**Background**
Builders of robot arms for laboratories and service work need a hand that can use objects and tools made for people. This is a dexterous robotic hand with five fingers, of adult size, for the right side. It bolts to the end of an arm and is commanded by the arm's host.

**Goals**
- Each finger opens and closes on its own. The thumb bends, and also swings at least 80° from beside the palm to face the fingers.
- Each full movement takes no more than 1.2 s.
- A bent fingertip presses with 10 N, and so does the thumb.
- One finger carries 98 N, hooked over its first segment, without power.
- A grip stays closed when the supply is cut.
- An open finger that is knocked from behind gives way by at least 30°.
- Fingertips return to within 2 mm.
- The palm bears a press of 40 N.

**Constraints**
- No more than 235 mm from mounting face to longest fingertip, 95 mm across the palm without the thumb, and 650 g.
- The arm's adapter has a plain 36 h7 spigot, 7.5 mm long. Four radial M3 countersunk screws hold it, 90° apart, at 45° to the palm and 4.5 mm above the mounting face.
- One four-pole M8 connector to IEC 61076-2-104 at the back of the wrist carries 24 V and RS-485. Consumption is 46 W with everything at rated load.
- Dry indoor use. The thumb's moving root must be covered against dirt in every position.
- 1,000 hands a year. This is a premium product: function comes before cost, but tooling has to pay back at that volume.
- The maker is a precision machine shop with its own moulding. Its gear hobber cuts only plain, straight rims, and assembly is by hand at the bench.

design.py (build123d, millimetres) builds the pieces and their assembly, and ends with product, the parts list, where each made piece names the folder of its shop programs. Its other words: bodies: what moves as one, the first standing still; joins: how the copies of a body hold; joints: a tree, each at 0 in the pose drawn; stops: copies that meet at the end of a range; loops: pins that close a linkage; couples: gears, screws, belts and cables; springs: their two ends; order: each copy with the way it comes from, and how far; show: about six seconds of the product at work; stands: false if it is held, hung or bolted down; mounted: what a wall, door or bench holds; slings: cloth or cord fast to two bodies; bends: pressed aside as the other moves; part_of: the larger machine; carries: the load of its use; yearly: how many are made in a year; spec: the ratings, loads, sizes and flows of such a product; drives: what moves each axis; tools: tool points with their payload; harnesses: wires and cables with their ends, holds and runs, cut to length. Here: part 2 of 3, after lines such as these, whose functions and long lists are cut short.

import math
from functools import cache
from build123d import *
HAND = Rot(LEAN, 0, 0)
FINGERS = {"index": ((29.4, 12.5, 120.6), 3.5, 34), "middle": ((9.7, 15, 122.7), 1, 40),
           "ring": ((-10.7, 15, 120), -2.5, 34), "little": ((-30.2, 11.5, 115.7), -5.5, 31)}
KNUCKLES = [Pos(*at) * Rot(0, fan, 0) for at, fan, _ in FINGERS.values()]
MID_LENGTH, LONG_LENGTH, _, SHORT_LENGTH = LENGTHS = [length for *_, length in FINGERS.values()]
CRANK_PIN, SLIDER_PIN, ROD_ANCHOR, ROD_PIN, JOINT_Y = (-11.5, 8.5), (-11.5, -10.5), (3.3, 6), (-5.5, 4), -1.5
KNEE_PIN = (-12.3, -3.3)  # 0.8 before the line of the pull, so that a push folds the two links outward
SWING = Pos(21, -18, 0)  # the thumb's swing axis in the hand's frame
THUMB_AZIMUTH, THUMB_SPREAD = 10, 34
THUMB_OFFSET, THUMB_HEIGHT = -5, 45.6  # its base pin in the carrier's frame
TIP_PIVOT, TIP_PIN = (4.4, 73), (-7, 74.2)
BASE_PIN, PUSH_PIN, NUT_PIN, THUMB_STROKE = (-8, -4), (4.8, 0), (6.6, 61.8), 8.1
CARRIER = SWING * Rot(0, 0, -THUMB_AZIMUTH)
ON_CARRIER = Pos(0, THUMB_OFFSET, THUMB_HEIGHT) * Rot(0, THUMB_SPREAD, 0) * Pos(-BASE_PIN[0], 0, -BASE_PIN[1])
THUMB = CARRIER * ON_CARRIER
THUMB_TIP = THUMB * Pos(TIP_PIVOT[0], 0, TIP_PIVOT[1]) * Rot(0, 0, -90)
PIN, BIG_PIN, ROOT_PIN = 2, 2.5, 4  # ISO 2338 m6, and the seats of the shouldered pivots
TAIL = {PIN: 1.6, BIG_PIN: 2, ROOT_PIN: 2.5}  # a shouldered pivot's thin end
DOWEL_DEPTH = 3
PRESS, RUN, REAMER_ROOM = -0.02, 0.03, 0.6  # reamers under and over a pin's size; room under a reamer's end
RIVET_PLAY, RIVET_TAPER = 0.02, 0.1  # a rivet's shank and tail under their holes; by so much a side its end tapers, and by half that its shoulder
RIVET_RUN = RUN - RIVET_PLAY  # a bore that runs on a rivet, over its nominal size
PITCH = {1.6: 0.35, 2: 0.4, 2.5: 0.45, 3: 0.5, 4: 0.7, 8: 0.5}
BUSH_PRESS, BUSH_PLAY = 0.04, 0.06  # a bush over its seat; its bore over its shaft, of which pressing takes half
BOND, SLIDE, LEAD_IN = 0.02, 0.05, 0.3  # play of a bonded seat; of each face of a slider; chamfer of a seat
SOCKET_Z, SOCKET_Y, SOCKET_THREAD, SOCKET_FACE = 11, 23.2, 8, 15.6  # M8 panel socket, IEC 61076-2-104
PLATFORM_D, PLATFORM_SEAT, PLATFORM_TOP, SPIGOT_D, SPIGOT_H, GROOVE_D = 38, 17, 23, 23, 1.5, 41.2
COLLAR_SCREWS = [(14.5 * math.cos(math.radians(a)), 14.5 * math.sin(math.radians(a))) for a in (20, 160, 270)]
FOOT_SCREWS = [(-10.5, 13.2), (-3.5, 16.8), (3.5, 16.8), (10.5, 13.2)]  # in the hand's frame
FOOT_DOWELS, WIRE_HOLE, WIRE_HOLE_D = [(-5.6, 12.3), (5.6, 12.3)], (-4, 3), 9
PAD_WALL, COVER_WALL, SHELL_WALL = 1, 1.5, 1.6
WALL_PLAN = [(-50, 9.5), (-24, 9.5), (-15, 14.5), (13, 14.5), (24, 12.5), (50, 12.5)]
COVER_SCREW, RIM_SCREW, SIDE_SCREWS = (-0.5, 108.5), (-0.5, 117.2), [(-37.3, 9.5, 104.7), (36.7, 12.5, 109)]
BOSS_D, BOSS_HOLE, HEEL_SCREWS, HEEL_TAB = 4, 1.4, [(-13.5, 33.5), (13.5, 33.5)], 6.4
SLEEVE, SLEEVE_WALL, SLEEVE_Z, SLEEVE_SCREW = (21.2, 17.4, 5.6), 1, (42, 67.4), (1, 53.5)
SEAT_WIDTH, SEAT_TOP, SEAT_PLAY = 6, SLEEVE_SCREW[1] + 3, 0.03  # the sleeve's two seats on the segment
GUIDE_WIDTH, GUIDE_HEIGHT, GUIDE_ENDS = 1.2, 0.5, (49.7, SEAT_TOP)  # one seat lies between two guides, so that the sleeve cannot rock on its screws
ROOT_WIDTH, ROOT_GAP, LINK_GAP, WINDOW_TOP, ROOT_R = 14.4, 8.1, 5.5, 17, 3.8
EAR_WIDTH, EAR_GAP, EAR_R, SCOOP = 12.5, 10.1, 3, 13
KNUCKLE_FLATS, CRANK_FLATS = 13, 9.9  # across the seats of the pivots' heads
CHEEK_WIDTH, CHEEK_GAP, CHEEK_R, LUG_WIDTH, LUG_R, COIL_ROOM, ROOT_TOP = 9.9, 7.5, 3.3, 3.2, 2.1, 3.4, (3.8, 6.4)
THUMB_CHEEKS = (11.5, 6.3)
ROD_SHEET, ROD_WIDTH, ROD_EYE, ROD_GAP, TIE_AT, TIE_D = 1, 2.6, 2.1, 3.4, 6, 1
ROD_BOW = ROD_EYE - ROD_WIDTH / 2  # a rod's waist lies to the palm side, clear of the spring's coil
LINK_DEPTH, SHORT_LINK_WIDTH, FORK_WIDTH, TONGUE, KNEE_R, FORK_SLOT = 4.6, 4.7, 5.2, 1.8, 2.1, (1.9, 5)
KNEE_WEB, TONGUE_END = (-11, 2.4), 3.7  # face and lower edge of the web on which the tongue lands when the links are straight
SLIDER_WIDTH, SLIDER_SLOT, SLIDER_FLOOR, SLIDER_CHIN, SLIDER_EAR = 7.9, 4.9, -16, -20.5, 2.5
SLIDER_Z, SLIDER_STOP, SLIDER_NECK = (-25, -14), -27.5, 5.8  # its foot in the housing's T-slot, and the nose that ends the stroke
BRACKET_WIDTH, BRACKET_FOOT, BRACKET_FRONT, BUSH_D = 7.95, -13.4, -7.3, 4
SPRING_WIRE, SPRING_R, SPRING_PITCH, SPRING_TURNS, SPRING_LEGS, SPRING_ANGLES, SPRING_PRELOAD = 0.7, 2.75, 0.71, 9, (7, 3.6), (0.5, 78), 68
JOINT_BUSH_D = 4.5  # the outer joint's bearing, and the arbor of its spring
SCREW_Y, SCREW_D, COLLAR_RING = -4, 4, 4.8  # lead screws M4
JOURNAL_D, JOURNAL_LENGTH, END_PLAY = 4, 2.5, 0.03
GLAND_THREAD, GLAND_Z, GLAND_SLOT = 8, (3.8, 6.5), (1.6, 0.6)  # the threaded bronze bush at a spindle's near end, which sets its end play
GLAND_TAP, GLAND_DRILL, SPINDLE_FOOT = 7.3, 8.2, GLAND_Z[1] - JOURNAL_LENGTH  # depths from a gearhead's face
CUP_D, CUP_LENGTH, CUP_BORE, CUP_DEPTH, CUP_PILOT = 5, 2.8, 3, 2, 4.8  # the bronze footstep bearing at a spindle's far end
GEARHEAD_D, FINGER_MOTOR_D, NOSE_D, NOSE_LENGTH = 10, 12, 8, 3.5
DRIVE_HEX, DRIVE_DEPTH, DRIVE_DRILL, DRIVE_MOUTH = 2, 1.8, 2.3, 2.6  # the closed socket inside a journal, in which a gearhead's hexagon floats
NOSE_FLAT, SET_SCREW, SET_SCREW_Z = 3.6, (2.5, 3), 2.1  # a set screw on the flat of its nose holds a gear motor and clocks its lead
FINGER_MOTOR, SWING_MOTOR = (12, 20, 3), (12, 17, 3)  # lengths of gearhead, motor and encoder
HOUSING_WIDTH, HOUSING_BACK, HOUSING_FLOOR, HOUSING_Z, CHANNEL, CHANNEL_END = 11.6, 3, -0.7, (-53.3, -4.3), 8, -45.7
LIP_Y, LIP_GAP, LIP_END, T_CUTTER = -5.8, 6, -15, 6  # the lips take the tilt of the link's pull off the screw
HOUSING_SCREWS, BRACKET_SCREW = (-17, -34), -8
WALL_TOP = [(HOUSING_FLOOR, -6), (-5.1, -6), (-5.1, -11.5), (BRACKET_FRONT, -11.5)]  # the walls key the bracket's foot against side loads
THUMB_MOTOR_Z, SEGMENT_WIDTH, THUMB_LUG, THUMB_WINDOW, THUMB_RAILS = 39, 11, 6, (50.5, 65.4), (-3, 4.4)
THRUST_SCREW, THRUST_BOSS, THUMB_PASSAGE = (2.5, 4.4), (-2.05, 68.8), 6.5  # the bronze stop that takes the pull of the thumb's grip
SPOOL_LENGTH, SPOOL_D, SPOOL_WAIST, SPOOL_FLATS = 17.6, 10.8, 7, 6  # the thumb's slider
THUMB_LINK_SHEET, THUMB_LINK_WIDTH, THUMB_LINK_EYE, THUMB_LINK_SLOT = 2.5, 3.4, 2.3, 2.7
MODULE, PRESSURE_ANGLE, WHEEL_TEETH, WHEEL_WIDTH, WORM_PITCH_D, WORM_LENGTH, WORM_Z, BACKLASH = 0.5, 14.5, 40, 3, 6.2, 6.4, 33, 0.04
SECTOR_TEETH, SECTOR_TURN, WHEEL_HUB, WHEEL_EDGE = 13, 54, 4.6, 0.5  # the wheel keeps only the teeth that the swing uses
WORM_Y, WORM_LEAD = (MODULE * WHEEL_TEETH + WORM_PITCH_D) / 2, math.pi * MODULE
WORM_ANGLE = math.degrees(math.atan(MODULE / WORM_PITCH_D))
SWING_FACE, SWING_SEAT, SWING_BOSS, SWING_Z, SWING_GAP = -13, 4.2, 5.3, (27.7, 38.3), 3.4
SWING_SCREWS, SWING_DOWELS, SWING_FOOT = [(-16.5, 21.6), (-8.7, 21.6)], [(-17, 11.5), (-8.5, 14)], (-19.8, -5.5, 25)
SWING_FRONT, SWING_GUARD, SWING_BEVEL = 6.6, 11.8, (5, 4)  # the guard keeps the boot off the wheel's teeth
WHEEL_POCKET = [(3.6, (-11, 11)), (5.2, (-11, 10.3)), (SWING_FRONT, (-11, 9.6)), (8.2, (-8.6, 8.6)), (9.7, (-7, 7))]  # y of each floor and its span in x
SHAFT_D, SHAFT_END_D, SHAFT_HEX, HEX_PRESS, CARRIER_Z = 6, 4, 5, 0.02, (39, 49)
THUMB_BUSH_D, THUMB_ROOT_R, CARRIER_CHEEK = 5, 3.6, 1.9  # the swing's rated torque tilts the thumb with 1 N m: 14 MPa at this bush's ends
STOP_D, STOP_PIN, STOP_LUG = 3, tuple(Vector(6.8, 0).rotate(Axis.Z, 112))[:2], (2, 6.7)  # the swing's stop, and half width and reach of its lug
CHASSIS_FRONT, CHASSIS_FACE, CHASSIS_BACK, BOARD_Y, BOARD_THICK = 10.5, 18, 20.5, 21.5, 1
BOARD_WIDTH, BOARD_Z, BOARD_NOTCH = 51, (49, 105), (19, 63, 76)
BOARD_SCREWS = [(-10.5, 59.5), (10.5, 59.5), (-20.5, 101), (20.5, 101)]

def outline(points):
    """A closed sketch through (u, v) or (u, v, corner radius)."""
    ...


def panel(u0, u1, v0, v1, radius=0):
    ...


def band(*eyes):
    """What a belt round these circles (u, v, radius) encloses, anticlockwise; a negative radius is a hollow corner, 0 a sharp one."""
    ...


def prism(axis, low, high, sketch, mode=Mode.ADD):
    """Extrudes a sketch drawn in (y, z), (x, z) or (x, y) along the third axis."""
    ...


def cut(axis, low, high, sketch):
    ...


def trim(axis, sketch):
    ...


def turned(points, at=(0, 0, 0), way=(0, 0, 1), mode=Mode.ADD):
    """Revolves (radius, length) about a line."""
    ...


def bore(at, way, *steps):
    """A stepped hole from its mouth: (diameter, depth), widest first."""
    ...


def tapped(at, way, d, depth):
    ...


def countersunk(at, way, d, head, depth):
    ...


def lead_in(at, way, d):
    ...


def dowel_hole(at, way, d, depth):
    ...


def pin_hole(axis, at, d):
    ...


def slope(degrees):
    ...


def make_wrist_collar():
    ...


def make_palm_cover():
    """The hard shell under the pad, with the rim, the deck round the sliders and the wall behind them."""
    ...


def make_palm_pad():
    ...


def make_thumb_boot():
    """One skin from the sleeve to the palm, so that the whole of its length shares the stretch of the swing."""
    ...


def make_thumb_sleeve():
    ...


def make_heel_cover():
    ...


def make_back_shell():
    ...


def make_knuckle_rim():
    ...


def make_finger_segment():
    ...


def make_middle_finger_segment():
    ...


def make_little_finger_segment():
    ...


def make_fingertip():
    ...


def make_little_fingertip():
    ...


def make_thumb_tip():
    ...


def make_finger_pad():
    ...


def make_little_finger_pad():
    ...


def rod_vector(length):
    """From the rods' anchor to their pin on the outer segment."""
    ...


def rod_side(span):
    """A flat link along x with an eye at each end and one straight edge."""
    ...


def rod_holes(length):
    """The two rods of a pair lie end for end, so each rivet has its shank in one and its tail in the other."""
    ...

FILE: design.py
def coupling_rod(length):
    with BuildPart() as rod:
        prism("z", 0, ROD_SHEET, rod_side(rod_vector(length).length))
        for x, y, d in rod_holes(length):
            bore((x, y, 0), (0, 0, 1), (d, ROD_SHEET))
        lead_in((0, 0, ROD_SHEET), (0, 0, -1), PIN)
    return rod.part


def make_coupling_rod():
    return coupling_rod(MID_LENGTH)


def make_middle_coupling_rod():
    return coupling_rod(LONG_LENGTH)


def make_little_coupling_rod():
    return coupling_rod(SHORT_LENGTH)


def make_short_link():
    """The lower half of the knee, which pulls a finger shut and folds when the finger is knocked."""
    web, edge = KNEE_WEB
    eye, knee, shoulder = (*SLIDER_PIN, LINK_DEPTH / 2), (*KNEE_PIN, KNEE_R), KNEE_PIN[1] - KNEE_R - 0.4
    with BuildPart() as link:
        prism("x", -SHORT_LINK_WIDTH / 2, SHORT_LINK_WIDTH / 2,
              band(eye, knee, (web + 3, edge - 1.4, -3), (web, TONGUE_END, 0), (web - 1.6, TONGUE_END - 0.8, 0.8), knee))
        for side in (1, -1):
            cut("x", *sorted((side * TONGUE / 2, side * FORK_WIDTH)), outline([(-20, shoulder), (-12.7, shoulder), (-5, -13.5), (-5, 10), (-20, 10)]))
        for at in (SLIDER_PIN, KNEE_PIN):
            pin_hole("x", at, PIN + RUN)
    return link.part


def make_forked_link():
    (slot, end), (web, edge) = FORK_SLOT, KNEE_WEB
    with BuildPart() as link:
        prism("x", -FORK_WIDTH / 2, FORK_WIDTH / 2, band((*CRANK_PIN, LINK_DEPTH / 2), (*KNEE_PIN, KNEE_R)))
        for floor, top in ((web, end), (0, edge)):
            cut("y", -20, floor, band((0, -10, slot / 2), (0, top - slot / 2, slot / 2)))
        pin_hole("x", CRANK_PIN, PIN + RIVET_RUN)
        lead_in((FORK_WIDTH / 2, *CRANK_PIN), (-1, 0, 0), PIN)
        pin_hole("x", KNEE_PIN, PIN + PRESS)
    return link.part


SLIDER_GROOVE = (BRACKET_FRONT - 0.2, LIP_Y + SLIDE)


def make_finger_slider():
    (y, z), (low, high), back = SLIDER_PIN, SLIDER_Z, HOUSING_FLOOR - SLIDE
    nose = [(y - SLIDER_EAR, SLIDER_CHIN, 0), (SLIDER_GROOVE[0] - 2.2, SLIDER_STOP, 0), (SLIDER_GROOVE[0], SLIDER_STOP, 0), (SLIDER_GROOVE[0] + 1.3, low - 1.3, -1.3)]
    with BuildPart() as slider:
        prism("x", -SLIDER_WIDTH / 2, SLIDER_WIDTH / 2, band((y, z, SLIDER_EAR), *nose, (back, low, 0), (back, high, 0), (y + SLIDER_EAR + 1.3, high + 1.3, -1.3)))
        for side in (1, -1):
            cut("z", SLIDER_STOP, 0, panel(side * SLIDER_NECK / 2, side * SLIDER_WIDTH, *SLIDER_GROOVE))
        cut("z", high, 0, panel(-SLIDER_SLOT / 2, SLIDER_SLOT / 2, -20, 0))
        cut("z", SLIDER_FLOOR, high, panel(-SLIDER_SLOT / 2, SLIDER_SLOT / 2, -20, SCREW_Y - 3.2, 2.1))
        bore((0, SCREW_Y, high), (0, 0, -1), (SCREW_D, high - low))
        pin_hole("x", SLIDER_PIN, PIN + PRESS)
    return slider.part


def make_knuckle_bracket():
    half, boss = BRACKET_WIDTH / 2, BUSH_D / 2 + 0.85
    foot = [(BRACKET_FRONT + 2, -6.5, 2), (BRACKET_FRONT, BRACKET_FOOT, 0), (HOUSING_FLOOR, BRACKET_FOOT, 0), (HOUSING_FLOOR + 1.3, -4.4, -1.3), (0, 0, boss)]
    with BuildPart() as bracket:
        prism("x", -half, half, band(*foot))
        prism("x", -LUG_WIDTH / 2, LUG_WIDTH / 2, band((0, 0, boss), (*ROD_ANCHOR, LUG_R)))
        pin_hole("x", (0, 0), BUSH_D)
        lead_in((half, 0, 0), (-1, 0, 0), BUSH_D)
        pin_hole("x", ROD_ANCHOR, PIN + RIVET_RUN)
        lead_in((LUG_WIDTH / 2, *ROD_ANCHOR), (-1, 0, 0), PIN)
        bore((0, SCREW_Y, BRACKET_FOOT), (0, 0, 1), (CUP_D, CUP_LENGTH - REAMER_ROOM), (CUP_PILOT, CUP_LENGTH))
        lead_in((0, SCREW_Y, BRACKET_FOOT), (0, 0, 1), CUP_D)
        pin_hole("y", (0, BRACKET_SCREW), 2.5)
    return bracket.part


def spring_path():
    """The centre line of the outer joint's spring: a leg, the coils about z, a leg."""
    turns = SPRING_TURNS + (SPRING_ANGLES[1] - SPRING_ANGLES[0]) / 360
    coils = Edge.make_helix(SPRING_PITCH, SPRING_PITCH * turns, SPRING_R)
    start, end = coils @ 0, coils @ 1
    first, last = Vector(0, -SPRING_LEGS[0]), Vector(0, SPRING_LEGS[1]).rotate(Axis.Z, 360 * turns)
    return [Edge.make_line(start + first, start), coils, Edge.make_line(end, end + last)], turns


def make_joint_spring():
    edges, _ = spring_path()
    with BuildPart() as spring:
        with BuildSketch(Plane(edges[0] @ 0, z_dir=edges[0] % 0)):
            Circle(SPRING_WIRE / 2)
        sweep(path=Wire(edges), is_frenet=True)
    return spring.part


# shank, head, width over the fork, gap of the fork: the shoulder holds the fork open, and only the hollow tail is rolled over
KNUCKLE_RIVET, CRANK_RIVET = (BIG_PIN, 4, KNUCKLE_FLATS, ROOT_GAP), (PIN, 3.2, CRANK_FLATS, LINK_GAP - 0.2)
JOINT_RIVET, ROD_RIVET, THUMB_RIVET = (BIG_PIN, 4, EAR_WIDTH, EAR_GAP), (PIN, 3.4, ROD_GAP + 2 * ROD_SHEET, ROD_GAP), (BIG_PIN, 4.4, *THUMB_CHEEKS)
RIVET_HEAD, RIVET_EDGE, RIVET_RIM, RIVET_WALL = 0.8, 0.4, (0.45, 0.35), 0.35
RECESS_D, RECESS_DEPTH = 1.6, 0.3  # in the heads on the thumb


def rivet_side(d, head, grip, gap):
    """(radius, length) from the outside of the far cheek to the top of the head, which bears at z = 0."""
    shank, tail, shoulder = (d - RIVET_PLAY) / 2, (TAIL[d] - RIVET_PLAY) / 2, -(grip + gap) / 2
    return [(tail, -grip), (tail, shoulder), (shank - RIVET_TAPER / 2, shoulder), (shank, shoulder + LEAD_IN), (shank, 0),
            (head / 2, 0), (head / 2, RIVET_HEAD - RIVET_EDGE), (head / 2 - RIVET_EDGE, RIVET_HEAD)]


def shoulder_rivet(size, proud=None):
    """As set, or as the blank whose tail stands so much proud."""
    side, (width, height) = rivet_side(*size), RIVET_RIM
    (r, z), hollow = side[0], TAIL[size[0]] / 2 - RIVET_WALL
    if proud:
        end = [(hollow, z - proud), (r - RIVET_TAPER, z - proud), (r, z - proud + LEAD_IN)]
    else:
        end = [(hollow, z - height), (r + width, z - height, 0.25), (r + width, z), (r, z)]
    with BuildPart() as rivet:
        turned([(0, z + 0.2), (hollow, z + 0.2), *end, *side[1:], (0, RIVET_HEAD)])
        if size == THUMB_RIVET:
            recess = [(0, 0), (RECESS_D / 2, 0), (RECESS_D / 2, RECESS_DEPTH), (0, RECESS_DEPTH + 0.3 * RECESS_D)]
            turned(recess, (0, 0, RIVET_HEAD), (0, 0, -1), Mode.SUBTRACT)
    return rivet.part


def make_knuckle_pin():
    return shoulder_rivet(KNUCKLE_RIVET)


def make_crank_pin():
    return shoulder_rivet(CRANK_RIVET)


def make_joint_rivet():
    return shoulder_rivet(JOINT_RIVET)


def make_rod_rivet():
    return shoulder_rivet(ROD_RIVET)


def make_thumb_rivet():
    return shoulder_rivet(THUMB_RIVET)


def bush(inside, seat, length, flange=None, over=BUSH_PRESS):
    """A plain bearing with a lead-in at z = 0; without a flange, its bore has one at the other end."""
    r, big = inside / 2, (seat + over) / 2
    top = [(flange[0] / 2, length), (flange[0] / 2, length + flange[1]), (r, length + flange[1])] if flange else [(r + LEAD_IN, length), (r, length - LEAD_IN)]
    with BuildPart() as part:
        turned([(r, 0), (big - 0.3, 0), (big, 0.3), (big, length), *top])
    return part.part


# the two small bronze bushes are bonded, as a press would close their reamed bores
KNUCKLE_BUSH = (BIG_PIN + RIVET_RUN, BUSH_D, BRACKET_WIDTH - 0.15, None, -BOND)
THUMB_BUSH = (ROOT_PIN + RUN - 0.01, THUMB_BUSH_D, SEGMENT_WIDTH, None, -BOND)
JOINT_BUSH = (BIG_PIN + RUN, JOINT_BUSH_D, CHEEK_WIDTH)
SWING_WALL = (SWING_Z[1] - SWING_Z[0] - SWING_GAP) / 2
UPPER_BUSH, LOWER_BUSH = (SHAFT_D, SHAFT_D + 2, SWING_WALL, (9.5, 0.6)), (SHAFT_END_D, SHAFT_END_D + 2, SWING_WALL, (7.5, 0.6))


def make_knuckle_bush():
    return bush(*KNUCKLE_BUSH)


def make_joint_bush():
    return bush(*JOINT_BUSH)


def make_thumb_bush():
    return bush(*THUMB_BUSH)


def make_upper_swing_bush():
    return bush(*UPPER_BUSH)


def make_lower_swing_bush():
    return bush(*LOWER_BUSH)


CUP_R, CUP_NOSE_R = (CUP_D + BUSH_PRESS) / 2, CUP_PILOT / 2 - 0.1
CUP_SIDE = [(CUP_R, 0), (CUP_R, CUP_LENGTH - REAMER_ROOM - CUP_R + CUP_NOSE_R), (CUP_NOSE_R - REAMER_ROOM, CUP_LENGTH)]


def make_thrust_cup():
    with BuildPart() as cup:
        turned([(0, CUP_DEPTH), (CUP_BORE / 2, CUP_DEPTH), (CUP_BORE / 2, 0), *CUP_SIDE, (0, CUP_LENGTH)])
    return cup.part


# ================================================================ drives
def motor_seat(at, way, drilled=GLAND_DRILL, beyond=()):
    """The pilot for a gearhead's nose, the thread for the thrust bush behind it, and what follows."""
    bore(at, way, (NOSE_D + BOND, NOSE_LENGTH + 0.1), (GLAND_THREAD, GLAND_TAP), (GLAND_THREAD - PITCH[GLAND_THREAD], drilled), *beyond)
    lead_in(at, way, NOSE_D)


GLAND_LENGTH = GLAND_Z[1] - GLAND_Z[0]


def chamfered(d, length):
    """(radius, length) of a threaded plug."""
    return [(d / 2 - LEAD_IN, 0), (d / 2, LEAD_IN), (d / 2, length - LEAD_IN), (d / 2 - LEAD_IN, length)]


def make_thrust_bush():
    width, depth = GLAND_SLOT
    with BuildPart() as gland:
        turned([(JOURNAL_D / 2, 0), *chamfered(GLAND_THREAD, GLAND_LENGTH), (JOURNAL_D / 2, GLAND_LENGTH)])
        cut("z", 0, depth, panel(-5, 5, -width / 2, width / 2))
    return gland.part


def make_drive_housing():
    half, (low, high) = HOUSING_WIDTH / 2, HOUSING_Z
    with BuildPart() as housing:
        prism("x", -half, half, outline([(SCREW_Y - half, low), (HOUSING_BACK, low), (HOUSING_BACK, high), (HOUSING_FLOOR, high), *WALL_TOP,
                                         (BRACKET_FRONT, CHANNEL_END), (SCREW_Y - half, CHANNEL_END)]))
        cut("y", -20, HOUSING_FLOOR, panel(-CHANNEL / 2, CHANNEL / 2, LIP_END, 5, 1.5))
        cut("y", -20, HOUSING_FLOOR, panel(-LIP_GAP / 2, LIP_GAP / 2, CHANNEL_END, 5, 1.5))
        cut("y", LIP_Y, HOUSING_FLOOR, panel(-CHANNEL / 2, CHANNEL / 2, CHANNEL_END, 5, T_CUTTER / 2))
        motor_seat((0, SCREW_Y, low), (0, 0, 1))
        bore((0, SCREW_Y, low + SET_SCREW_Z), (0, 1, 0), (SET_SCREW[0], 10))
        for z in HOUSING_SCREWS:
            pin_hole("y", (0, z), 2.5)
        countersunk((0, HOUSING_BACK, BRACKET_SCREW), (0, -1, 0), 2.8, 5.9, 5)
    return housing.part


SCREW_FOOT = HOUSING_Z[0] + SPINDLE_FOOT
THUMB_SCREW_FOOT = THUMB_MOTOR_Z + SPINDLE_FOOT
SHOULDER, SCREW_END = BRACKET_FOOT - SCREW_FOOT - 0.25, BRACKET_FOOT + CUP_DEPTH - END_PLAY - SCREW_FOOT
JOURNAL_R, RELIEF_R, PIVOT_R = (JOURNAL_D - BUSH_PLAY) / 2, (CUP_BORE - BUSH_PLAY) / 2, 1
# (radius, length) from the driven end
JOURNAL = [(JOURNAL_R - LEAD_IN, 0), (JOURNAL_R, LEAD_IN), (JOURNAL_R, JOURNAL_LENGTH), (COLLAR_RING / 2, JOURNAL_LENGTH)]
RELIEF, THUMB_SCREW_END = (3.3, 5.3), 22


def threaded_length(end):
    r = SCREW_D / 2
    return [(COLLAR_RING / 2, RELIEF[0]), (RELIEF_R, RELIEF[0]), (RELIEF_R, RELIEF[1]), (r, RELIEF[1]), (r, end - r + RELIEF_R), (RELIEF_R, end)]


def pivot(end):
    """The end of a spindle that runs in a thrust cup."""
    return [(RELIEF_R, end - RELIEF_R + PIVOT_R), (PIVOT_R, end)]


FINGER_SCREW = [*JOURNAL, *threaded_length(SHOULDER), *pivot(SCREW_END)]
THUMB_SCREW = [*JOURNAL, *threaded_length(THUMB_SCREW_END)]
WORM_FOOT, WORM_R = SWING_FACE + SPINDLE_FOOT, WORM_PITCH_D / 2 + MODULE
WORM_BLANK = [*[(r, z + WORM_FOOT) for r, z in JOURNAL], (COLLAR_RING / 2, -WORM_LENGTH / 2), (WORM_R, -WORM_LENGTH / 2), (WORM_R, WORM_LENGTH / 2),
              (RELIEF_R, WORM_LENGTH / 2), *pivot(SWING_SEAT + CUP_DEPTH - END_PLAY)]


def spindle(profile):
    """A turned shaft with a socket for the hexagon of a gearhead; the journal round it is unbroken."""
    foot = profile[0][1]
    with BuildPart() as part:
        turned([(0, foot), *profile, (0, profile[-1][1])])
        countersunk((0, 0, foot), (0, 0, 1), DRIVE_HEX, DRIVE_MOUTH, DRIVE_DRILL)
        cut("z", foot, foot + DRIVE_DEPTH, hexagon(DRIVE_HEX + RUN))
    return part.part


def screw_pin(d, shank, thread):
    """(radius, length) of a headless pivot that is screwed home on its shoulder and ends flush, at z = 0."""
    r, tail, pitch = (d - 0.01) / 2, TAIL[d] / 2, PITCH[TAIL[d]]
    core, end = tail - 0.65 * pitch, shank + thread
    return [(r - LEAD_IN, 0), (r, LEAD_IN), (r, shank - LEAD_IN), (r - RIVET_TAPER / 2, shank), (tail, shank), (tail, end - tail + core), (core, end)]


def keyed(profile, key):
    """A turned piece with a socket for a hexagon key at z = 0."""
    with BuildPart() as part:
        turned([(0, 0), *profile, (0, profile[-1][1])])
        cut("z", 0, KEY_DEPTH, hexagon(key))
        bore((0, 0, 0), (0, 0, 1), (key, KEY_DEPTH + REAMER_ROOM))
    return part.part


CARRIER_ARM = 8
# a pin's plain length under its shoulder, and the plain bore that takes it with the thread's run-out
PIN_PILOT, PILOT_BORE = {PIN: 0.85, ROOT_PIN: 1.1}, {PIN: 1.25, ROOT_PIN: 1.6}
KEY, KEY_DEPTH = {2: 0.9, 2.5: 1.3, 4: 2}, 1.2  # hexagon sockets as in ISO 4026, by diameter
CARRIER_HALF = SEGMENT_WIDTH / 2 + SLIDE + CARRIER_CHEEK
BASE_SCREW_PIN = screw_pin(ROOT_PIN, 2 * CARRIER_HALF, 4)
CARRIER_SCREW_PIN = screw_pin(PIN, (THUMB_LINK_SLOT + CARRIER_ARM) / 2, 2.6)


def make_thumb_base_pin():
    return keyed(BASE_SCREW_PIN, KEY[ROOT_PIN])


def make_carrier_pin():
    return keyed(CARRIER_SCREW_PIN, KEY[PIN])


def make_thrust_screw():
    return keyed(chamfered(*THRUST_SCREW), KEY[THRUST_SCREW[0]])


def make_finger_lead_screw():
    return spindle(FINGER_SCREW)


def make_thumb_lead_screw():
    return spindle(THUMB_SCREW)


def make_worm():
    root, top = WORM_PITCH_D / 2 - 1.25 * MODULE, WORM_R + 0.1
    half = [WORM_LEAD / 4 + (r - WORM_PITCH_D / 2) * slope(PRESSURE_ANGLE) for r in (root, top)]
    with BuildPart() as groove:
        sweep(Plane.XZ * outline([(root, -half[0]), (top, -half[1]), (top, half[1]), (root, half[0])]),
              Edge.make_helix(WORM_LEAD, WORM_LEAD, root), is_frenet=True)
    with BuildPart() as worm:
        add(spindle(WORM_BLANK))
        for k in range(-3, 3):
            add(Pos(0, 0, k * WORM_LEAD) * groove.part, mode=Mode.SUBTRACT, clean=False)
    return worm.part


WHEEL_R = MODULE * (WHEEL_TEETH + 2) / 2
WHEEL_RIM = [(WHEEL_R - WHEEL_EDGE - 0.1, -WHEEL_WIDTH / 2 - 0.1), (WHEEL_R, WHEEL_EDGE - WHEEL_WIDTH / 2),
             (WHEEL_R, WHEEL_WIDTH / 2 - WHEEL_EDGE), (WHEEL_R - WHEEL_EDGE - 0.1, WHEEL_WIDTH / 2 + 0.1)]


def make_worm_wheel():
    pitch = MODULE * WHEEL_TEETH / 2
    base, twist = pitch * math.cos(math.radians(PRESSURE_ANGLE)), math.degrees(WHEEL_WIDTH * slope(WORM_ANGLE) / pitch)

    def involute(r):
        angle = math.acos(min(1, base / r))
        return math.tan(angle) - angle

    def flank(tooth, side):
        radii = [pitch + MODULE * k for k in (-1.25, -0.9, -0.5, 0, 0.5, 1.1)]
        turns = [2 * math.pi * tooth / WHEEL_TEETH + side * ((WORM_LEAD / 2 - BACKLASH) / 2 / pitch + involute(pitch) - involute(r)) for r in radii]
        return [(r * math.cos(a), r * math.sin(a)) for r, a in zip(radii, turns)]

    with BuildSketch() as teeth:
        with BuildLine():
            edges = []
            for k in range(WHEEL_TEETH):
                up, down = flank(k, -1), flank(k, 1)
                edges += [Edge.make_spline(up), Edge.make_line(up[-1], down[-1]), Edge.make_spline(down), Edge.make_line(down[0], flank(k + 1, -1)[0])]
            add(edges)
        make_face()
    with BuildPart() as wheel:
        face = Pos(0, 0, -WHEEL_WIDTH / 2) * Rot(0, 0, -twist / 2) * teeth.face()
        add(Solid.extrude_linear_with_rotation(face, (0, 0, -WHEEL_WIDTH / 2), (0, 0, WHEEL_WIDTH), twist))
        turned([(0, -WHEEL_WIDTH), *WHEEL_RIM, (0, WHEEL_WIDTH)], mode=Mode.INTERSECT)
        spread = (SECTOR_TEETH - 0.85) * 180 / WHEEL_TEETH
        corners = [Vector(0, pitch + more).rotate(Axis.Z, share * spread) for share, more in ((-1, 1.5), (-0.45, 3), (0.45, 3), (1, 1.5))]
        trim("z", band((0, 0, WHEEL_HUB), *[(corner.X, corner.Y, 0) for corner in corners]))
        cut("z", -5, 5, hexagon(SHAFT_HEX))
    return wheel.part


def hexagon(across, turn=0):
    with BuildSketch() as sketch:
        RegularPolygon(across / 2, 6, major_radius=False, rotation=turn)
    return sketch.sketch


CLIP_Z = SWING_Z[0] - LOWER_BUSH[3][1] - 0.75
HEX_Z = (WORM_Z - WHEEL_WIDTH / 2 - 0.1, WORM_Z + WHEEL_WIDTH / 2)
END_R, SHAFT_R, HEX_LEAD = (SHAFT_END_D - BUSH_PLAY) / 2, (SHAFT_D - BUSH_PLAY) / 2, 0.6
SWING_SHAFT = [(END_R - 0.3, CLIP_Z - 0.9), (END_R, CLIP_Z - 0.6), (END_R, CLIP_Z), (1.6, CLIP_Z), (1.6, CLIP_Z + 0.65), (END_R, CLIP_Z + 0.65),  # groove for DIN 6799
               (END_R, HEX_Z[0]), (SHAFT_R - HEX_LEAD, HEX_Z[0]), (SHAFT_R, HEX_Z[0] + HEX_LEAD), (SHAFT_R, CARRIER_Z[0])]


SWING_END = SWING_SEAT + CUP_LENGTH + 0.8


def make_swing_housing():
    (low, high), r, seat = SWING_Z, SWING_BOSS, SWING_SEAT - SWING_FACE
    front, back, end, (run, rise) = WORM_Y - r, WORM_Y + r, SWING_END, SWING_BEVEL
    with BuildPart() as housing:
        prism("z", low, high, band((0, 0, r), (SWING_GUARD - 0.6, -3.7, 0.6), (SWING_GUARD - 6, 3.4, 6), (end + 2.1, WORM_Y - 0.9, -2.1), (end, back - 1.6, 0), (r, back, 0),
                                   (SWING_FACE, back, 0), (SWING_FACE, SWING_FRONT, 0), (-r - 2.1, SWING_FRONT - 2.1, -2.1)))
        prism("z", PLATFORM_TOP, low, panel(SWING_FOOT[0], SWING_FOOT[1], front, SWING_FOOT[2], 1))
        cut("y", -10, 20, outline([(SWING_GUARD - run, low), (SWING_GUARD + run, low), (SWING_GUARD + run, low + 2 * rise)]))
        for depth, span in WHEEL_POCKET:
            cut("y", -10, depth, panel(*span, WORM_Z - SWING_GAP / 2, WORM_Z + SWING_GAP / 2, 1.3))
        bore((0, 0, high), (0, 0, -1), (UPPER_BUSH[1], 5), (LOWER_BUSH[1], high - low))
        bore((*STOP_PIN, high), (0, 0, -1), (STOP_D + PRESS, 5))
        motor_seat((SWING_FACE, WORM_Y, WORM_Z), (1, 0, 0), seat, [(CUP_D, seat + CUP_LENGTH - REAMER_ROOM), (CUP_PILOT, seat + CUP_LENGTH)])
        bore((SWING_FACE + SET_SCREW_Z, WORM_Y, WORM_Z), (0, -1, 0), (SET_SCREW[0], 10))
        lead_in((0, 0, high), (0, 0, -1), UPPER_BUSH[1])
        lead_in((0, 0, low), (0, 0, 1), LOWER_BUSH[1])
        for at in SWING_SCREWS:
            bore((*at, low), (0, 0, -1), (3.4, 6))
        bore((*SWING_DOWELS[0], PLATFORM_TOP), (0, 0, 1), (PIN + RUN, low - PLATFORM_TOP))
        dowel_hole((*SWING_DOWELS[1], PLATFORM_TOP), (0, 0, 1), PIN + RUN, DOWEL_DEPTH + 0.3)
    return housing.part


PUSH_AT = (ON_CARRIER * Pos(PUSH_PIN[0], 0, PUSH_PIN[1])).position
FORK_FLOOR = THUMB_HEIGHT - THUMB_ROOT_R - 0.3

def make_thumb_carrier():
    """Two forks, for the thumb's root and its base link, in one piece with the swing's shaft; the wheel is pressed onto its hexagon."""
    (low, high), y, hub = CARRIER_Z, THUMB_OFFSET, 4.2
    eye, lug, cheek = PUSH_AT.Z - low, SEGMENT_WIDTH / 2 + SLIDE, CARRIER_HALF
    arm, (stop, reach) = CARRIER_ARM / 2, STOP_LUG
    with BuildPart() as flats:
        prism("z", *HEX_Z, panel(-5, 5, -5, 5))
        cut("z", *HEX_Z, hexagon(SHAFT_HEX + HEX_PRESS, SECTOR_TURN))
    with BuildPart() as carrier:
        prism("z", low, high, band((0, 0, hub), (1.6 - hub, y - cheek + 1.6, 1.6), (5.5, y - cheek + 3.4, 3.4), (11.5, y - arm - 3, -3),
                                   (20, y - arm, 0), (20, y + arm, 0), (11.5, y + arm + 3, -3), (5.5, y + arm + 0.5, 3.4),
                                   (stop - 0.5, reach - 1, 1), (-stop, reach, 0), (-stop - 1.3, hub + 0.3, -1.3)))
        trim("y", band((-hub, low, 0), (PUSH_AT.X, PUSH_AT.Z, eye), (0.6, high - 3.2, 3.2), (3 - hub, high - 3, 3)))
        cut("z", FORK_FLOOR, high, panel(-10, 7, y - lug, y + lug, 1.5))
        cut("z", low, high, band((10.2, y, THUMB_LINK_SLOT / 2), (20, y, THUMB_LINK_SLOT / 2)))
        turned([(0, SWING_SHAFT[0][1]), *SWING_SHAFT, (0, low)])
        add(flats.part, mode=Mode.SUBTRACT)
        bore((0, y - cheek, THUMB_HEIGHT), (0, 1, 0), (ROOT_PIN, 2 * cheek), (TAIL[ROOT_PIN], 30))
        bore((PUSH_AT.X, y - 10, PUSH_AT.Z), (0, 1, 0), (PIN, 10), (TAIL[PIN], 20))
        lead_in((0, y - cheek, THUMB_HEIGHT), (0, 1, 0), ROOT_PIN)
        lead_in((PUSH_AT.X, y - arm, PUSH_AT.Z), (0, 1, 0), PIN)
    return carrier.part


THUMB_SHOULDER, THUMB_SET_FACE = 67, -8.6
WINDOW_CORNER, WINDOW_ARCH, RAIL_END = 1.3, 3, (2.2, 62.9)  # the window ends in an arch, which takes the tip lug's load into the rails; x and z where their bevel runs out
# the spine's front is hollowed aslant, for the boot's hem when the thumb lies across the palm: floor, height and radius; its turn and its rise
SPINE_HOLLOW, HOLLOW_TURN, HOLLOW_RISE = (-7.7, 8, 5), 15, 6
HOLLOW = Rot(0, 0, HOLLOW_TURN) * Pos(SPINE_HOLLOW[0] - SPINE_HOLLOW[2], 0, SPINE_HOLLOW[1]) * Rot(0, -HOLLOW_RISE, 0)
HOLLOW_LENGTH = THUMB_MOTOR_Z - SPINE_HOLLOW[1]
LEAD_NOTCH = (-6.5, 0, 2, 9, 1.6)  # where the motor's lead passes the spine


def make_thumb_segment():
    half, face, (low, high), (front, back) = SEGMENT_WIDTH / 2, THUMB_MOTOR_Z, THUMB_WINDOW, THUMB_RAILS
    side = [(*BASE_PIN, THUMB_ROOT_R), (-3.5, -0.8, -1.8), (-4.9, face - 1.6, -1.6), (5.2, face, 0), (5.2, low - 1.9, 0), (back + 1.6, low - 0.1, -1.6), (back + 2, 67.3, -2),
            (*TIP_PIVOT, 3), (-0.2, THRUST_BOSS[1] + 1.6, -1.6), (*THRUST_BOSS, 0), (THRUST_BOSS[0] - 1.6, 63.4, -1.6), (front, 61.5, 0), (front, low, 0), (-6.6, low, 0),
            (THUMB_SET_FACE, face + 4.2, 0), (THUMB_SET_FACE - 3, face + 0.7, -3), (-10.6, face - 3.6, 0)]
    beside_tip = [(-20, RAIL_END[1]), (front, RAIL_END[1]), (RAIL_END[0], THUMB_SHOULDER), (20, THUMB_SHOULDER), (20, 90), (-20, 90)]
    rail, r, guide = SPOOL_WAIST / 2 + SLIDE, SPINE_HOLLOW[2], (SEAT_WIDTH + GUIDE_WIDTH) / 2 + SEAT_PLAY
    with BuildPart() as hollow:
        prism("y", -SEGMENT_WIDTH, SEGMENT_WIDTH, band((0, 0, r), (0, HOLLOW_LENGTH, r)))
    with BuildPart() as segment:
        prism("y", -half, half, band(*side))
        for x, end in zip((-guide, guide), GUIDE_ENDS):
            prism("y", half, half + GUIDE_HEIGHT, band((x, SLEEVE_Z[0], GUIDE_WIDTH / 2), (x, end, GUIDE_WIDTH / 2)))
        for y in (1, -1):
            cut("y", *sorted((y * THUMB_LUG / 2, y * 10)), outline(beside_tip))
        cut("y", THUMB_LUG / 2, 10, panel(*LEAD_NOTCH))
        add(HOLLOW * hollow.part, mode=Mode.SUBTRACT)
        cut("x", -20, 20, outline([(-rail, low, WINDOW_CORNER), (rail, low, WINDOW_CORNER), (rail, high, WINDOW_ARCH), (-rail, high, WINDOW_ARCH)]))
        motor_seat((0, 0, face), (0, 0, 1), beyond=[(THUMB_PASSAGE, low - face + 1)])
        bore((0, 0, face + SET_SCREW_Z), (-1, 0, 0), (SET_SCREW[0], 12))
        bore((0, 0, high - 1), (0, 0, 1), (THRUST_SCREW[0], 20))
        pin_hole("y", BASE_PIN, THUMB_BUSH_D)
        lead_in((BASE_PIN[0], -half, BASE_PIN[1]), (0, 1, 0), THUMB_BUSH_D)
        pin_hole("y", TIP_PIVOT, BIG_PIN + RIVET_RUN)
        lead_in((TIP_PIVOT[0], -THUMB_LUG / 2, TIP_PIVOT[1]), (0, 1, 0), BIG_PIN)
        pin_hole("y", SLEEVE_SCREW, 1.6)
    return segment.part


SPOOL_GROOVE = (THUMB_RAILS[0] - SLIDE, THUMB_RAILS[1] + SLIDE)


def make_thumb_slider():
    """A spool with flats: it passes the segment's window on edge, and after a quarter turn its flanges ride on the rails."""
    (front, back), end, r, waist = SPOOL_GROOVE, SPOOL_LENGTH / 2, SPOOL_D / 2, SPOOL_WAIST / 2
    with BuildPart() as slider:
        turned([(0, -end), (r, -end), (r, front), (waist, front), (waist, back), (r, back), (r, end), (0, end)])
        trim("z", panel(-SPOOL_FLATS / 2, SPOOL_FLATS / 2, -SPOOL_D, SPOOL_D))
        for side in (1, -1):
            cut("x", -r, r, band((0, side * (NUT_PIN[0] - THUMB_LINK_EYE), THUMB_LINK_SLOT / 2), (0, side * SPOOL_LENGTH, THUMB_LINK_SLOT / 2)))
            pin_hole("y", (0, side * NUT_PIN[0]), PIN + PRESS)
        pin_hole("x", (0, 0), SCREW_D)
    return slider.part


PULL_PIN = (-NUT_PIN[0], NUT_PIN[1])
BASE_LINK_BORES, TIP_LINK_BORES = [(PUSH_PIN, PIN + RUN), (NUT_PIN, PIN + RUN)], [(PULL_PIN, PIN + RUN), (TIP_PIN, BIG_PIN + RIVET_RUN)]


def thumb_link(eyes, pins):
    with BuildPart() as link:
        prism("z", 0, THUMB_LINK_SHEET, band(*eyes))
        for at, d in pins:
            bore((*at, 0), (0, 0, 1), (d, THUMB_LINK_SHEET))
            lead_in((*at, THUMB_LINK_SHEET), (0, 0, -1), d)
    return link.part


def make_thumb_base_link():
    eye, inner = THUMB_LINK_EYE, NUT_PIN[0] + THUMB_LINK_EYE - THUMB_LINK_WIDTH
    return thumb_link([(*PUSH_PIN, eye), (NUT_PIN[0], 2, eye), (*NUT_PIN, eye), (inner - 4, NUT_PIN[1] - 5.6, -4), (inner - 1.2, 3.6, -1.2)], BASE_LINK_BORES)


def make_thumb_tip_link():
    return thumb_link([(*PULL_PIN, THUMB_LINK_EYE), (*TIP_PIN, THUMB_LINK_EYE)], TIP_LINK_BORES)


# ================================================================ frame and board
def drive_screws():
    """(x, y, z) of the heads of the screws that hold the four housings."""
    return [tuple((k * Pos(0, HOUSING_BACK + CHASSIS_BACK - CHASSIS_FACE, z)).position) for k in KNUCKLES for z in HOUSING_SCREWS]


INDEX_SEAT, LITTLE_SEAT = (FINGERS[name][0][1] + HOUSING_BACK for name in ("index", "little"))
COVER_SEAT = WALL_PLAN[2][1] + COVER_WALL
CHASSIS_OUTLINE = [(-14, PLATFORM_TOP), (14, PLATFORM_TOP), (17.9, 30, 3), (19.6, 76, 4), (33, 81, 3), (33, 117.5, 3), (17, 120, 3), (-3, 120, 1), (-3, 116, 2.1),
                   (-33, 115.5, 3), (-33, 77, 3), (-19.2, 74, 4), (-16.3, 29, 3)]
CHASSIS_RIBS = [(-25, 20), (25, 20), (19.6, 76), (20.2, 92, 1.8), (16.2, 92, 1.8), (14.3, 30), (-12.9, 30), (-16, 92, 1.8), (-20, 92, 1.8), (-19.2, 74)]
CHASSIS_WINDOW = [(-10.6, 30, 2.1), (10.6, 30, 2.1), (10.6, 35.5, 1), (14.4, 37, 2.1), (14.9, 55, 3), (8, 55), (8, 59.6, 2.1),
                  (-7.5, 59.6, 2.1), (-7.5, 55), (-14.1, 55, 3), (-13.2, 37, 2.1), (-10.6, 35.5, 1)]
CHASSIS_SEATS = [(INDEX_SEAT, [(18, 70), (40, 70), (40, 112), (23, 112, 2), (18, 90)]), (LITTLE_SEAT, [(-18, 70), (-18, 90), (-24, 107, 2), (-40, 107), (-40, 70)])]


def make_chassis():
    with BuildPart() as chassis:
        prism("y", CHASSIS_FACE, CHASSIS_BACK, outline(CHASSIS_OUTLINE))
        prism("y", CHASSIS_FRONT, CHASSIS_FACE, outline(CHASSIS_RIBS))
        for y, seat in CHASSIS_SEATS:
            prism("y", y, CHASSIS_FACE, outline(seat))
        trim("y", outline(CHASSIS_OUTLINE))
        cut("y", 0, 30, outline(CHASSIS_WINDOW))
        cut("y", 0, 30, panel(-11, 11, 65, 79, 4))
        with BuildSketch(Plane.XZ.offset(-BOARD_Y)):
            with Locations(*BOARD_SCREWS):
                Circle(2.3)
        extrude(amount=BOARD_Y - CHASSIS_BACK)
        with BuildSketch(Plane.XZ.offset(-CHASSIS_FACE)):
            with Locations(COVER_SCREW):
                Circle(2.3)
        extrude(amount=CHASSIS_FACE - COVER_SEAT)
        for x, y, z in drive_screws():
            countersunk((x, y, z), (0, -1, 0), 2.9, 5.9, 4)
            if y < CHASSIS_BACK - 0.1:
                bore((x, y, z), (0, 1, 0), (6.5, 6))
        for at in BOARD_SCREWS:
            pin_hole("y", at, 2)
        for x, z in HEEL_SCREWS:
            tapped((x, CHASSIS_BACK, z), (0, -1, 0), 2, 4)
        for x, y in FOOT_SCREWS:
            bore((x, y, PLATFORM_TOP), (0, 0, 1), (3, 8))
        for x, y in FOOT_DOWELS:
            bore((x, y, PLATFORM_TOP), (0, 0, 1), (PIN + RUN, 8))
        pin_hole("y", COVER_SCREW, 1.6)
        pin_hole("y", RIM_SCREW, 2.1)
    return chassis.part


FOOT_SCREW_SEAT, SPIGOT_R, SPIGOT_END = PLATFORM_TOP - 2.5, SPIGOT_D / 2 - RUN, PLATFORM_SEAT - SPIGOT_H
PLATFORM_PROFILE = [(SPIGOT_R - 0.4, SPIGOT_END), (SPIGOT_R, SPIGOT_END + 0.4), (SPIGOT_R, PLATFORM_SEAT), (PLATFORM_D / 2, PLATFORM_SEAT), (PLATFORM_D / 2, 26.5)]
PLATFORM_TAPS = [tuple((SWING * Pos(*at)).position)[:2] for at in SWING_SCREWS]
PLATFORM_DOWELS = FOOT_DOWELS + [tuple((SWING * Pos(*at)).position)[:2] for at in SWING_DOWELS]


def make_wrist_platform():
    down = -(HAND * Pos(0, 0, 1)).position
    with BuildPart() as platform:
        turned([(0, PLATFORM_PROFILE[0][1]), *PLATFORM_PROFILE, (0, PLATFORM_PROFILE[-1][1])])
        split(bisect_by=Plane(HAND * Pos(0, 0, PLATFORM_TOP)), keep=Keep.BOTTOM)
        for at, d in [(WIRE_HOLE, WIRE_HOLE_D), *[(at, 3.4) for at in FOOT_SCREWS], *[(at, 3) for at in PLATFORM_TAPS]]:
            bore((HAND * Pos(*at, PLATFORM_TOP)).position, down, (d, 12))
        for at in FOOT_SCREWS:
            bore((HAND * Pos(*at, FOOT_SCREW_SEAT)).position, down, (6, 10))
        for at in PLATFORM_DOWELS:
            dowel_hole((HAND * Pos(*at, PLATFORM_TOP)).position, down, PIN + PRESS, DOWEL_DEPTH)
        for at in COLLAR_SCREWS:
            bore((*at, PLATFORM_SEAT), (0, 0, 1), (2.5, 12))
    return platform.part


# the board seen from the back of the hand, so its x is the hand's -x
BOARD = Plane((0, BOARD_Y, 0), x_dir=(-1, 0, 0), z_dir=(0, 1, 0)).location
BOARD_SIDE = [(BOARD_WIDTH / 2, BOARD_Z[0], 1), (BOARD_WIDTH / 2, BOARD_NOTCH[1], 1), (BOARD_NOTCH[0], BOARD_NOTCH[1], 1), (BOARD_NOTCH[0], BOARD_NOTCH[2], 1),
              (BOARD_WIDTH / 2, BOARD_NOTCH[2], 1), (BOARD_WIDTH / 2, BOARD_Z[1], 2)]


def make_control_board():
    with BuildPart() as board:
        prism("z", 0, BOARD_THICK, outline(BOARD_SIDE + [(-x, y, r) for x, y, r in BOARD_SIDE[::-1]]))
        for x, y in BOARD_SCREWS:
            bore((x, y, 0), (0, 0, 1), (2.2, BOARD_THICK))
    return board.part


# ================================================================ bought parts
def revolved(points):
    with BuildPart() as part:
        turned(points)
    return part.part


def gear_motor(lengths, can_d=GEARHEAD_D):
    """Gearhead, coreless motor, encoder and output shaft; the mounting face is z = 0."""
    r, big, (gear, motor, encoder) = GEARHEAD_D / 2, can_d / 2, lengths
    rear, end = -gear - motor, SPINDLE_FOOT + DRIVE_DEPTH - 0.3
    with BuildPart() as shaft:
        prism("z", SPINDLE_FOOT - 0.3, end, hexagon(DRIVE_HEX - RUN))
        turned([(0, 0), (1.25, 0), (1.25, end - 0.5), (0.75, end), (0, end)], mode=Mode.INTERSECT)
        turned([(0, -2), (1.25, -2), (1.25, SPINDLE_FOOT - 0.3), (0, SPINDLE_FOOT - 0.3)])
    with BuildPart() as gearhead:
        turned([(0, -gear), (r - 0.2, -gear), (r, 0.2 - gear), (r, -0.2), (r - 0.2, 0), (NOSE_D / 2, 0), (NOSE_D / 2, NOSE_LENGTH - 0.2),
                (NOSE_D / 2 - 0.2, NOSE_LENGTH), (1.27, NOSE_LENGTH), (1.27, -2.03), (0, -2.03)])
        cut("z", 0, NOSE_LENGTH, panel(-3, 3, NOSE_FLAT, 5))
    can = revolved([(0, rear), (big - 0.3, rear), (big, rear + 0.3), (big, -gear - 0.3), (big - 0.3, -gear), (0, -gear)])
    cap = revolved([(0, rear - encoder), (r - 0.4, rear - encoder), (r, rear - encoder + 0.4), (r, rear), (0, rear)])
    return gearhead.part, can, cap, shaft.part


def dowel(d, length):
    return revolved([(0, 0), (0.4 * d, 0), (d / 2, d / 10), (d / 2, length - d / 10), (0.4 * d, length), (0, length)])


def set_screw(d, length):
    with BuildPart() as part:
        turned([(0, 0), (d / 2, 0), (d / 2, 0.12 * d - length), (0.38 * d, -length), (0, -length)])
        cut("z", -KEY_DEPTH, 0, hexagon(KEY[d]))
    return part.part


def screw(kind, d, length):
    shank = [(d / 2, 0.12 * d - length), (0.38 * d, -length), (0, -length)]
    head, height = {"cap": ({2.5: 4.5, 3: 5.5}.get(d), d), "sunk": (2.24 * d, 0), "pan": (2 * d, 0.8 * d), "tapping": (1.9 * d, 0.83 * d)}[kind]
    with BuildPart() as part:
        if kind == "cap":
            turned([(0, height), (head / 2 - 0.25, height), (head / 2, height - 0.25), (head / 2, 0), (d / 2, 0), *shank])
        elif kind == "sunk":
            turned([(0, 0), (head / 2, 0), (d / 2, (d - head) / 2), *shank])
        else:
            point = [(d / 2, 0.8 * d - length), (0.1 * d, -length), (0, -length)]
            turned([(0, height), (head / 2, height, 0.55 * height), (head / 2, 0), (d / 2, 0), *(point if kind == "tapping" else shank)])
        if kind in ("cap", "sunk"):
            cut("z", height - 0.45 * d, height, hexagon(d - (0.5 if kind == "cap" else 1)))
        else:
            cut("z", 0.4 * height, height, panel(-0.55 * d, 0.55 * d, -0.12 * d, 0.12 * d))
            cut("z", 0.4 * height, height, panel(-0.12 * d, 0.12 * d, -0.55 * d, 0.55 * d))
    return part.part


def e_clip():
    with BuildPart() as clip:
        turned([(1.6, 0), (3.5, 0), (3.5, 0.6), (1.6, 0.6)])
        cut("z", 0, 1, outline([(0, -1.1), (4, -1.7), (4, 1.7), (0, 1.1)]))
    return clip.part


SOCKET_PINS = [(1.7, 0.5), (1.1, -1.4), (-1.7, 0.5), (-1.1, -1.4)]


def panel_socket():
    with BuildPart() as socket:
        prism("z", 0, 3, hexagon(13))
        turned([(0, 0), (7.6, 0), (7.6, 2.3), (6.4, 3), (0, 3)], mode=Mode.INTERSECT)
        turned([(0, -7), (2.9, -7), (2.9, -5), (4, -5), (4, 8.6), (3.6, 9), (2.9, 9), (2.9, 3), (0, 3)])
        with BuildSketch(Plane.XY.offset(-9)):
            with Locations(*SOCKET_PINS):
                Circle(0.5)
        extrude(amount=17)
    return socket.part


# ================================================================ places
ROOTS = [HAND * knuckle for knuckle in KNUCKLES]
JOINTS = [root * Pos(0, JOINT_Y, length) for root, length in zip(ROOTS, LENGTHS)]
RODS = [root * Plane((0, *ROD_ANCHOR), x_dir=rod_vector(length), z_dir=(1, 0, 0)).location for root, length in zip(ROOTS, LENGTHS)]
MOTORS = [root * Pos(0, SCREW_Y, HOUSING_Z[0]) for root in ROOTS]
WORM = HAND * SWING * Pos(0, WORM_Y, WORM_Z) * Rot(0, 90, 0)
WORM_PHASE = Rot(0, 0, 270 - (90 + THUMB_AZIMUTH) * WHEEL_TEETH)
THUMB_MOTOR, SWING_DRIVE = HAND * THUMB * Pos(0, 0, THUMB_MOTOR_Z), WORM * Pos(0, 0, SWING_FACE)
NOSES = [*MOTORS, THUMB_MOTOR * Rot(0, 0, 90), SWING_DRIVE * Rot(0, 0, 180)]  # each turned with its flat to its set screw
CUP_SEATS = [*[root * Pos(0, SCREW_Y, BRACKET_FOOT) for root in ROOTS], WORM * Pos(0, 0, SWING_SEAT)]
SOCKET = Pos(0, SOCKET_Y, SOCKET_Z) * Rot(-90, 0, 0)
SPRING = Rot(SPRING_ANGLES[0], 0, 0) * Plane((-SPRING_PITCH * spring_path()[1] / 2, 0, 0), x_dir=(0, 1, 0), z_dir=(1, 0, 0)).location
FROM_BACK, FROM_PALM, FROM_BELOW = Rot(-90, 0, 0), Rot(90, 0, 0), Rot(180, 0, 0)


def along_x(at, start):
    return Pos(start, *at) * Rot(0, 90, 0)


def along_y(at, start):
    return Pos(at[0], start, at[1]) * FROM_BACK


def rod_pair(k):
    """A finger's two rods, the second turned end for end."""
    return [RODS[k] * Pos(0, 0, ROD_GAP / 2), RODS[k] * Pos(rod_vector(LENGTHS[k]).length, 0, -ROD_GAP / 2) * Rot(0, 180, 0)]


if __name__ == "__main__":
    segment, tip, pad, rod, spring = make_finger_segment(), make_fingertip(), make_finger_pad(), make_coupling_rod(), make_joint_spring()
    middle_rod, little_rod, joint_bush = make_middle_coupling_rod(), make_little_coupling_rod(), make_joint_bush()
    housing, bracket, knuckle_bush, lead_screw = make_drive_housing(), make_knuckle_bracket(), make_knuckle_bush(), make_finger_lead_screw()
    slider, short_link, forked_link = make_finger_slider(), make_short_link(), make_forked_link()
    gearhead, motor, encoder, shaft = gear_motor(FINGER_MOTOR, FINGER_MOTOR_D)
    thumb_motor = gear_motor(FINGER_MOTOR)[1]
    swing_gearhead, swing_motor, swing_encoder, _ = gear_motor(SWING_MOTOR, FINGER_MOTOR_D)
    gland, cup, motor_screw = make_thrust_bush(), make_thrust_cup(), set_screw(*SET_SCREW)
    slider_pin, spool_pin, link_pin, rod_tie, locator = (dowel(*size) for size in ((PIN, 8), (PIN, 10), (PIN, 5), (TIE_D, 5), (PIN, 2 * DOWEL_DEPTH)))
    knuckle_pin, crank_pin, joint_rivet, rod_rivet, thumb_rivet = make_knuckle_pin(), make_crank_pin(), make_joint_rivet(), make_rod_rivet(), make_thumb_rivet()
    housing_screw, bracket_screw, collar_screw, swing_screw = screw("sunk", 2.5, 5), screw("sunk", 2.5, 8), screw("cap", 2.5, 6), screw("cap", 3, 10)
    foot_screw, board_screw, cover_screw, side_screw = screw("cap", 3, 8), screw("pan", 2, 4), screw("pan", 1.6, 4), screw("tapping", 1.7, 5)
    assembly = Compound(children=[
        Location() * make_wrist_platform(),  # Wrist platform-1
        Location() * make_wrist_collar(),  # Wrist collar-1
        SOCKET * panel_socket(),  # Wrist socket-1
        HAND * make_chassis(),  # Chassis-1
        HAND * BOARD * make_control_board(),  # Control board-1
        HAND * make_palm_cover(),  # Palm cover-1
        HAND * make_palm_pad(),  # Palm pad-1
        HAND * make_heel_cover(),  # Heel cover-1
        HAND * make_back_shell(),  # Back shell-1
        HAND * make_knuckle_rim(),  # Knuckle rim-1
        *[root * housing for root in ROOTS],  # Drive housing
        *[root * bracket for root in ROOTS],  # Knuckle bracket
        *[root * along_x((0, 0), -KNUCKLE_BUSH[2] / 2) * knuckle_bush for root in ROOTS],  # Knuckle bush
        *[place * gearhead for place in MOTORS],  # Finger gearhead
        *[place * motor for place in MOTORS],  # Finger motor
        *[place * encoder for place in MOTORS],  # Finger encoder
        *[place * shaft for place in MOTORS],  # Finger gearhead shaft
        *[place * Pos(0, 0, SPINDLE_FOOT) * lead_screw for place in MOTORS],  # Finger lead screw
        *[root * slider for root in ROOTS],  # Finger slider
        *[root * short_link for root in ROOTS],  # Short link
        *[root * forked_link for root in ROOTS],  # Forked link
        *[root * segment for root in ROOTS[::2]],  # Finger segment
        ROOTS[1] * make_middle_finger_segment(),  # Middle finger segment-1
        ROOTS[3] * make_little_finger_segment(),  # Little finger segment-1
        *[place * rod for k in (0, 2) for place in rod_pair(k)],  # Coupling rod
        *[place * middle_rod for place in rod_pair(1)],  # Middle coupling rod
        *[place * little_rod for place in rod_pair(3)],  # Little coupling rod
        *[joint * tip for joint in JOINTS[:3]],  # Fingertip
        *[joint * pad for joint in JOINTS[:3]],  # Finger pad
        JOINTS[3] * make_little_fingertip(),  # Little fingertip-1
        JOINTS[3] * make_little_finger_pad(),  # Little finger pad-1
        *[joint * SPRING * spring for joint in JOINTS],  # Joint spring
        *[joint * along_x((0, 0), -JOINT_BUSH[2] / 2) * joint_bush for joint in JOINTS],  # Joint bush
        *[root * along_x((0, 0), KNUCKLE_FLATS / 2) * knuckle_pin for root in ROOTS],  # Knuckle pin
        *[root * along_x(CRANK_PIN, CRANK_FLATS / 2) * crank_pin for root in ROOTS],  # Crank pin
        *[root * along_x(SLIDER_PIN, -4) * slider_pin for root in ROOTS],  # Slider pin
        *[root * along_x(KNEE_PIN, -2.5) * link_pin for root in ROOTS],  # Link pin
        *[place * Pos(rod_vector(length).length - TIE_AT, ROD_BOW, -2.5) * rod_tie for place, length in zip(RODS, LENGTHS)],  # Rod tie
        *[joint * along_x((0, 0), EAR_WIDTH / 2) * joint_rivet for joint in JOINTS],  # Joint rivet
        *[place * Pos(0, 0, ROD_SHEET) * rod_rivet for k in range(4) for place in rod_pair(k)],  # Rod rivet
        HAND * SWING * make_swing_housing(),  # Swing housing-1
        HAND * SWING * Pos(0, 0, SWING_Z[1] - SWING_WALL) * make_upper_swing_bush(),  # Upper swing bush-1
        HAND * SWING * Pos(0, 0, SWING_Z[0] + SWING_WALL) * FROM_BELOW * make_lower_swing_bush(),  # Lower swing bush-1
        NOSES[5] * swing_gearhead,  # Swing gearhead-1
        SWING_DRIVE * swing_motor,  # Swing motor-1
        SWING_DRIVE * swing_encoder,  # Swing encoder-1
        SWING_DRIVE * WORM_PHASE * shaft,  # Swing gearhead shaft-1
        WORM * WORM_PHASE * make_worm(),  # Worm-1
        HAND * CARRIER * Pos(0, 0, WORM_Z) * Rot(0, 0, SECTOR_TURN) * make_worm_wheel(),  # Worm wheel-1
        HAND * CARRIER * Pos(0, 0, CLIP_Z) * Rot(0, 0, 90) * e_clip(),  # Shaft clip-1
        HAND * CARRIER * make_thumb_carrier(),  # Thumb carrier-1
        HAND * SWING * Pos(*STOP_PIN, SWING_Z[1] - DOWEL_DEPTH) * dowel(STOP_D, 6),  # Stop pin-1
        HAND * THUMB * along_y(BASE_PIN, -CARRIER_HALF) * make_thumb_base_pin(),  # Thumb base pin-1
        HAND * THUMB * along_y(PUSH_PIN, -CARRIER_ARM / 2) * make_carrier_pin(),  # Carrier pin-1
        HAND * THUMB * make_thumb_segment(),  # Thumb segment-1
        HAND * THUMB * along_y(BASE_PIN, THUMB_BUSH[2] / 2) * FROM_BELOW * make_thumb_bush(),  # Thumb bush-1
        NOSES[4] * gearhead,  # Thumb gearhead-1
        THUMB_MOTOR * thumb_motor,  # Thumb motor-1
        THUMB_MOTOR * encoder,  # Thumb encoder-1
        THUMB_MOTOR * shaft,  # Thumb gearhead shaft-1
        THUMB_MOTOR * Pos(0, 0, SPINDLE_FOOT) * make_thumb_lead_screw(),  # Thumb lead screw-1
        THUMB_MOTOR * Pos(0, 0, SPINDLE_FOOT + THUMB_SCREW_END + END_PLAY + THRUST_SCREW[1]) * FROM_BELOW * make_thrust_screw(),  # Thrust screw-1
        HAND * THUMB * Pos(0, 0, NUT_PIN[1]) * Rot(0, 90, 0) * make_thumb_slider(),  # Thumb slider-1
        *[HAND * THUMB * along_y(at, -5) * spool_pin for at in (NUT_PIN, PULL_PIN)],  # Thumb slider pin
        HAND * THUMB * Pos(0, THUMB_LINK_SHEET / 2, 0) * FROM_PALM * make_thumb_base_link(),  # Thumb base link-1
        HAND * THUMB * Pos(0, THUMB_LINK_SHEET / 2, 0) * FROM_PALM * make_thumb_tip_link(),  # Thumb tip link-1
        HAND * THUMB * make_thumb_sleeve(),  # Thumb sleeve-1
        HAND * make_thumb_boot(),  # Thumb boot-1
        HAND * THUMB_TIP * make_thumb_tip(),  # Thumb tip-1
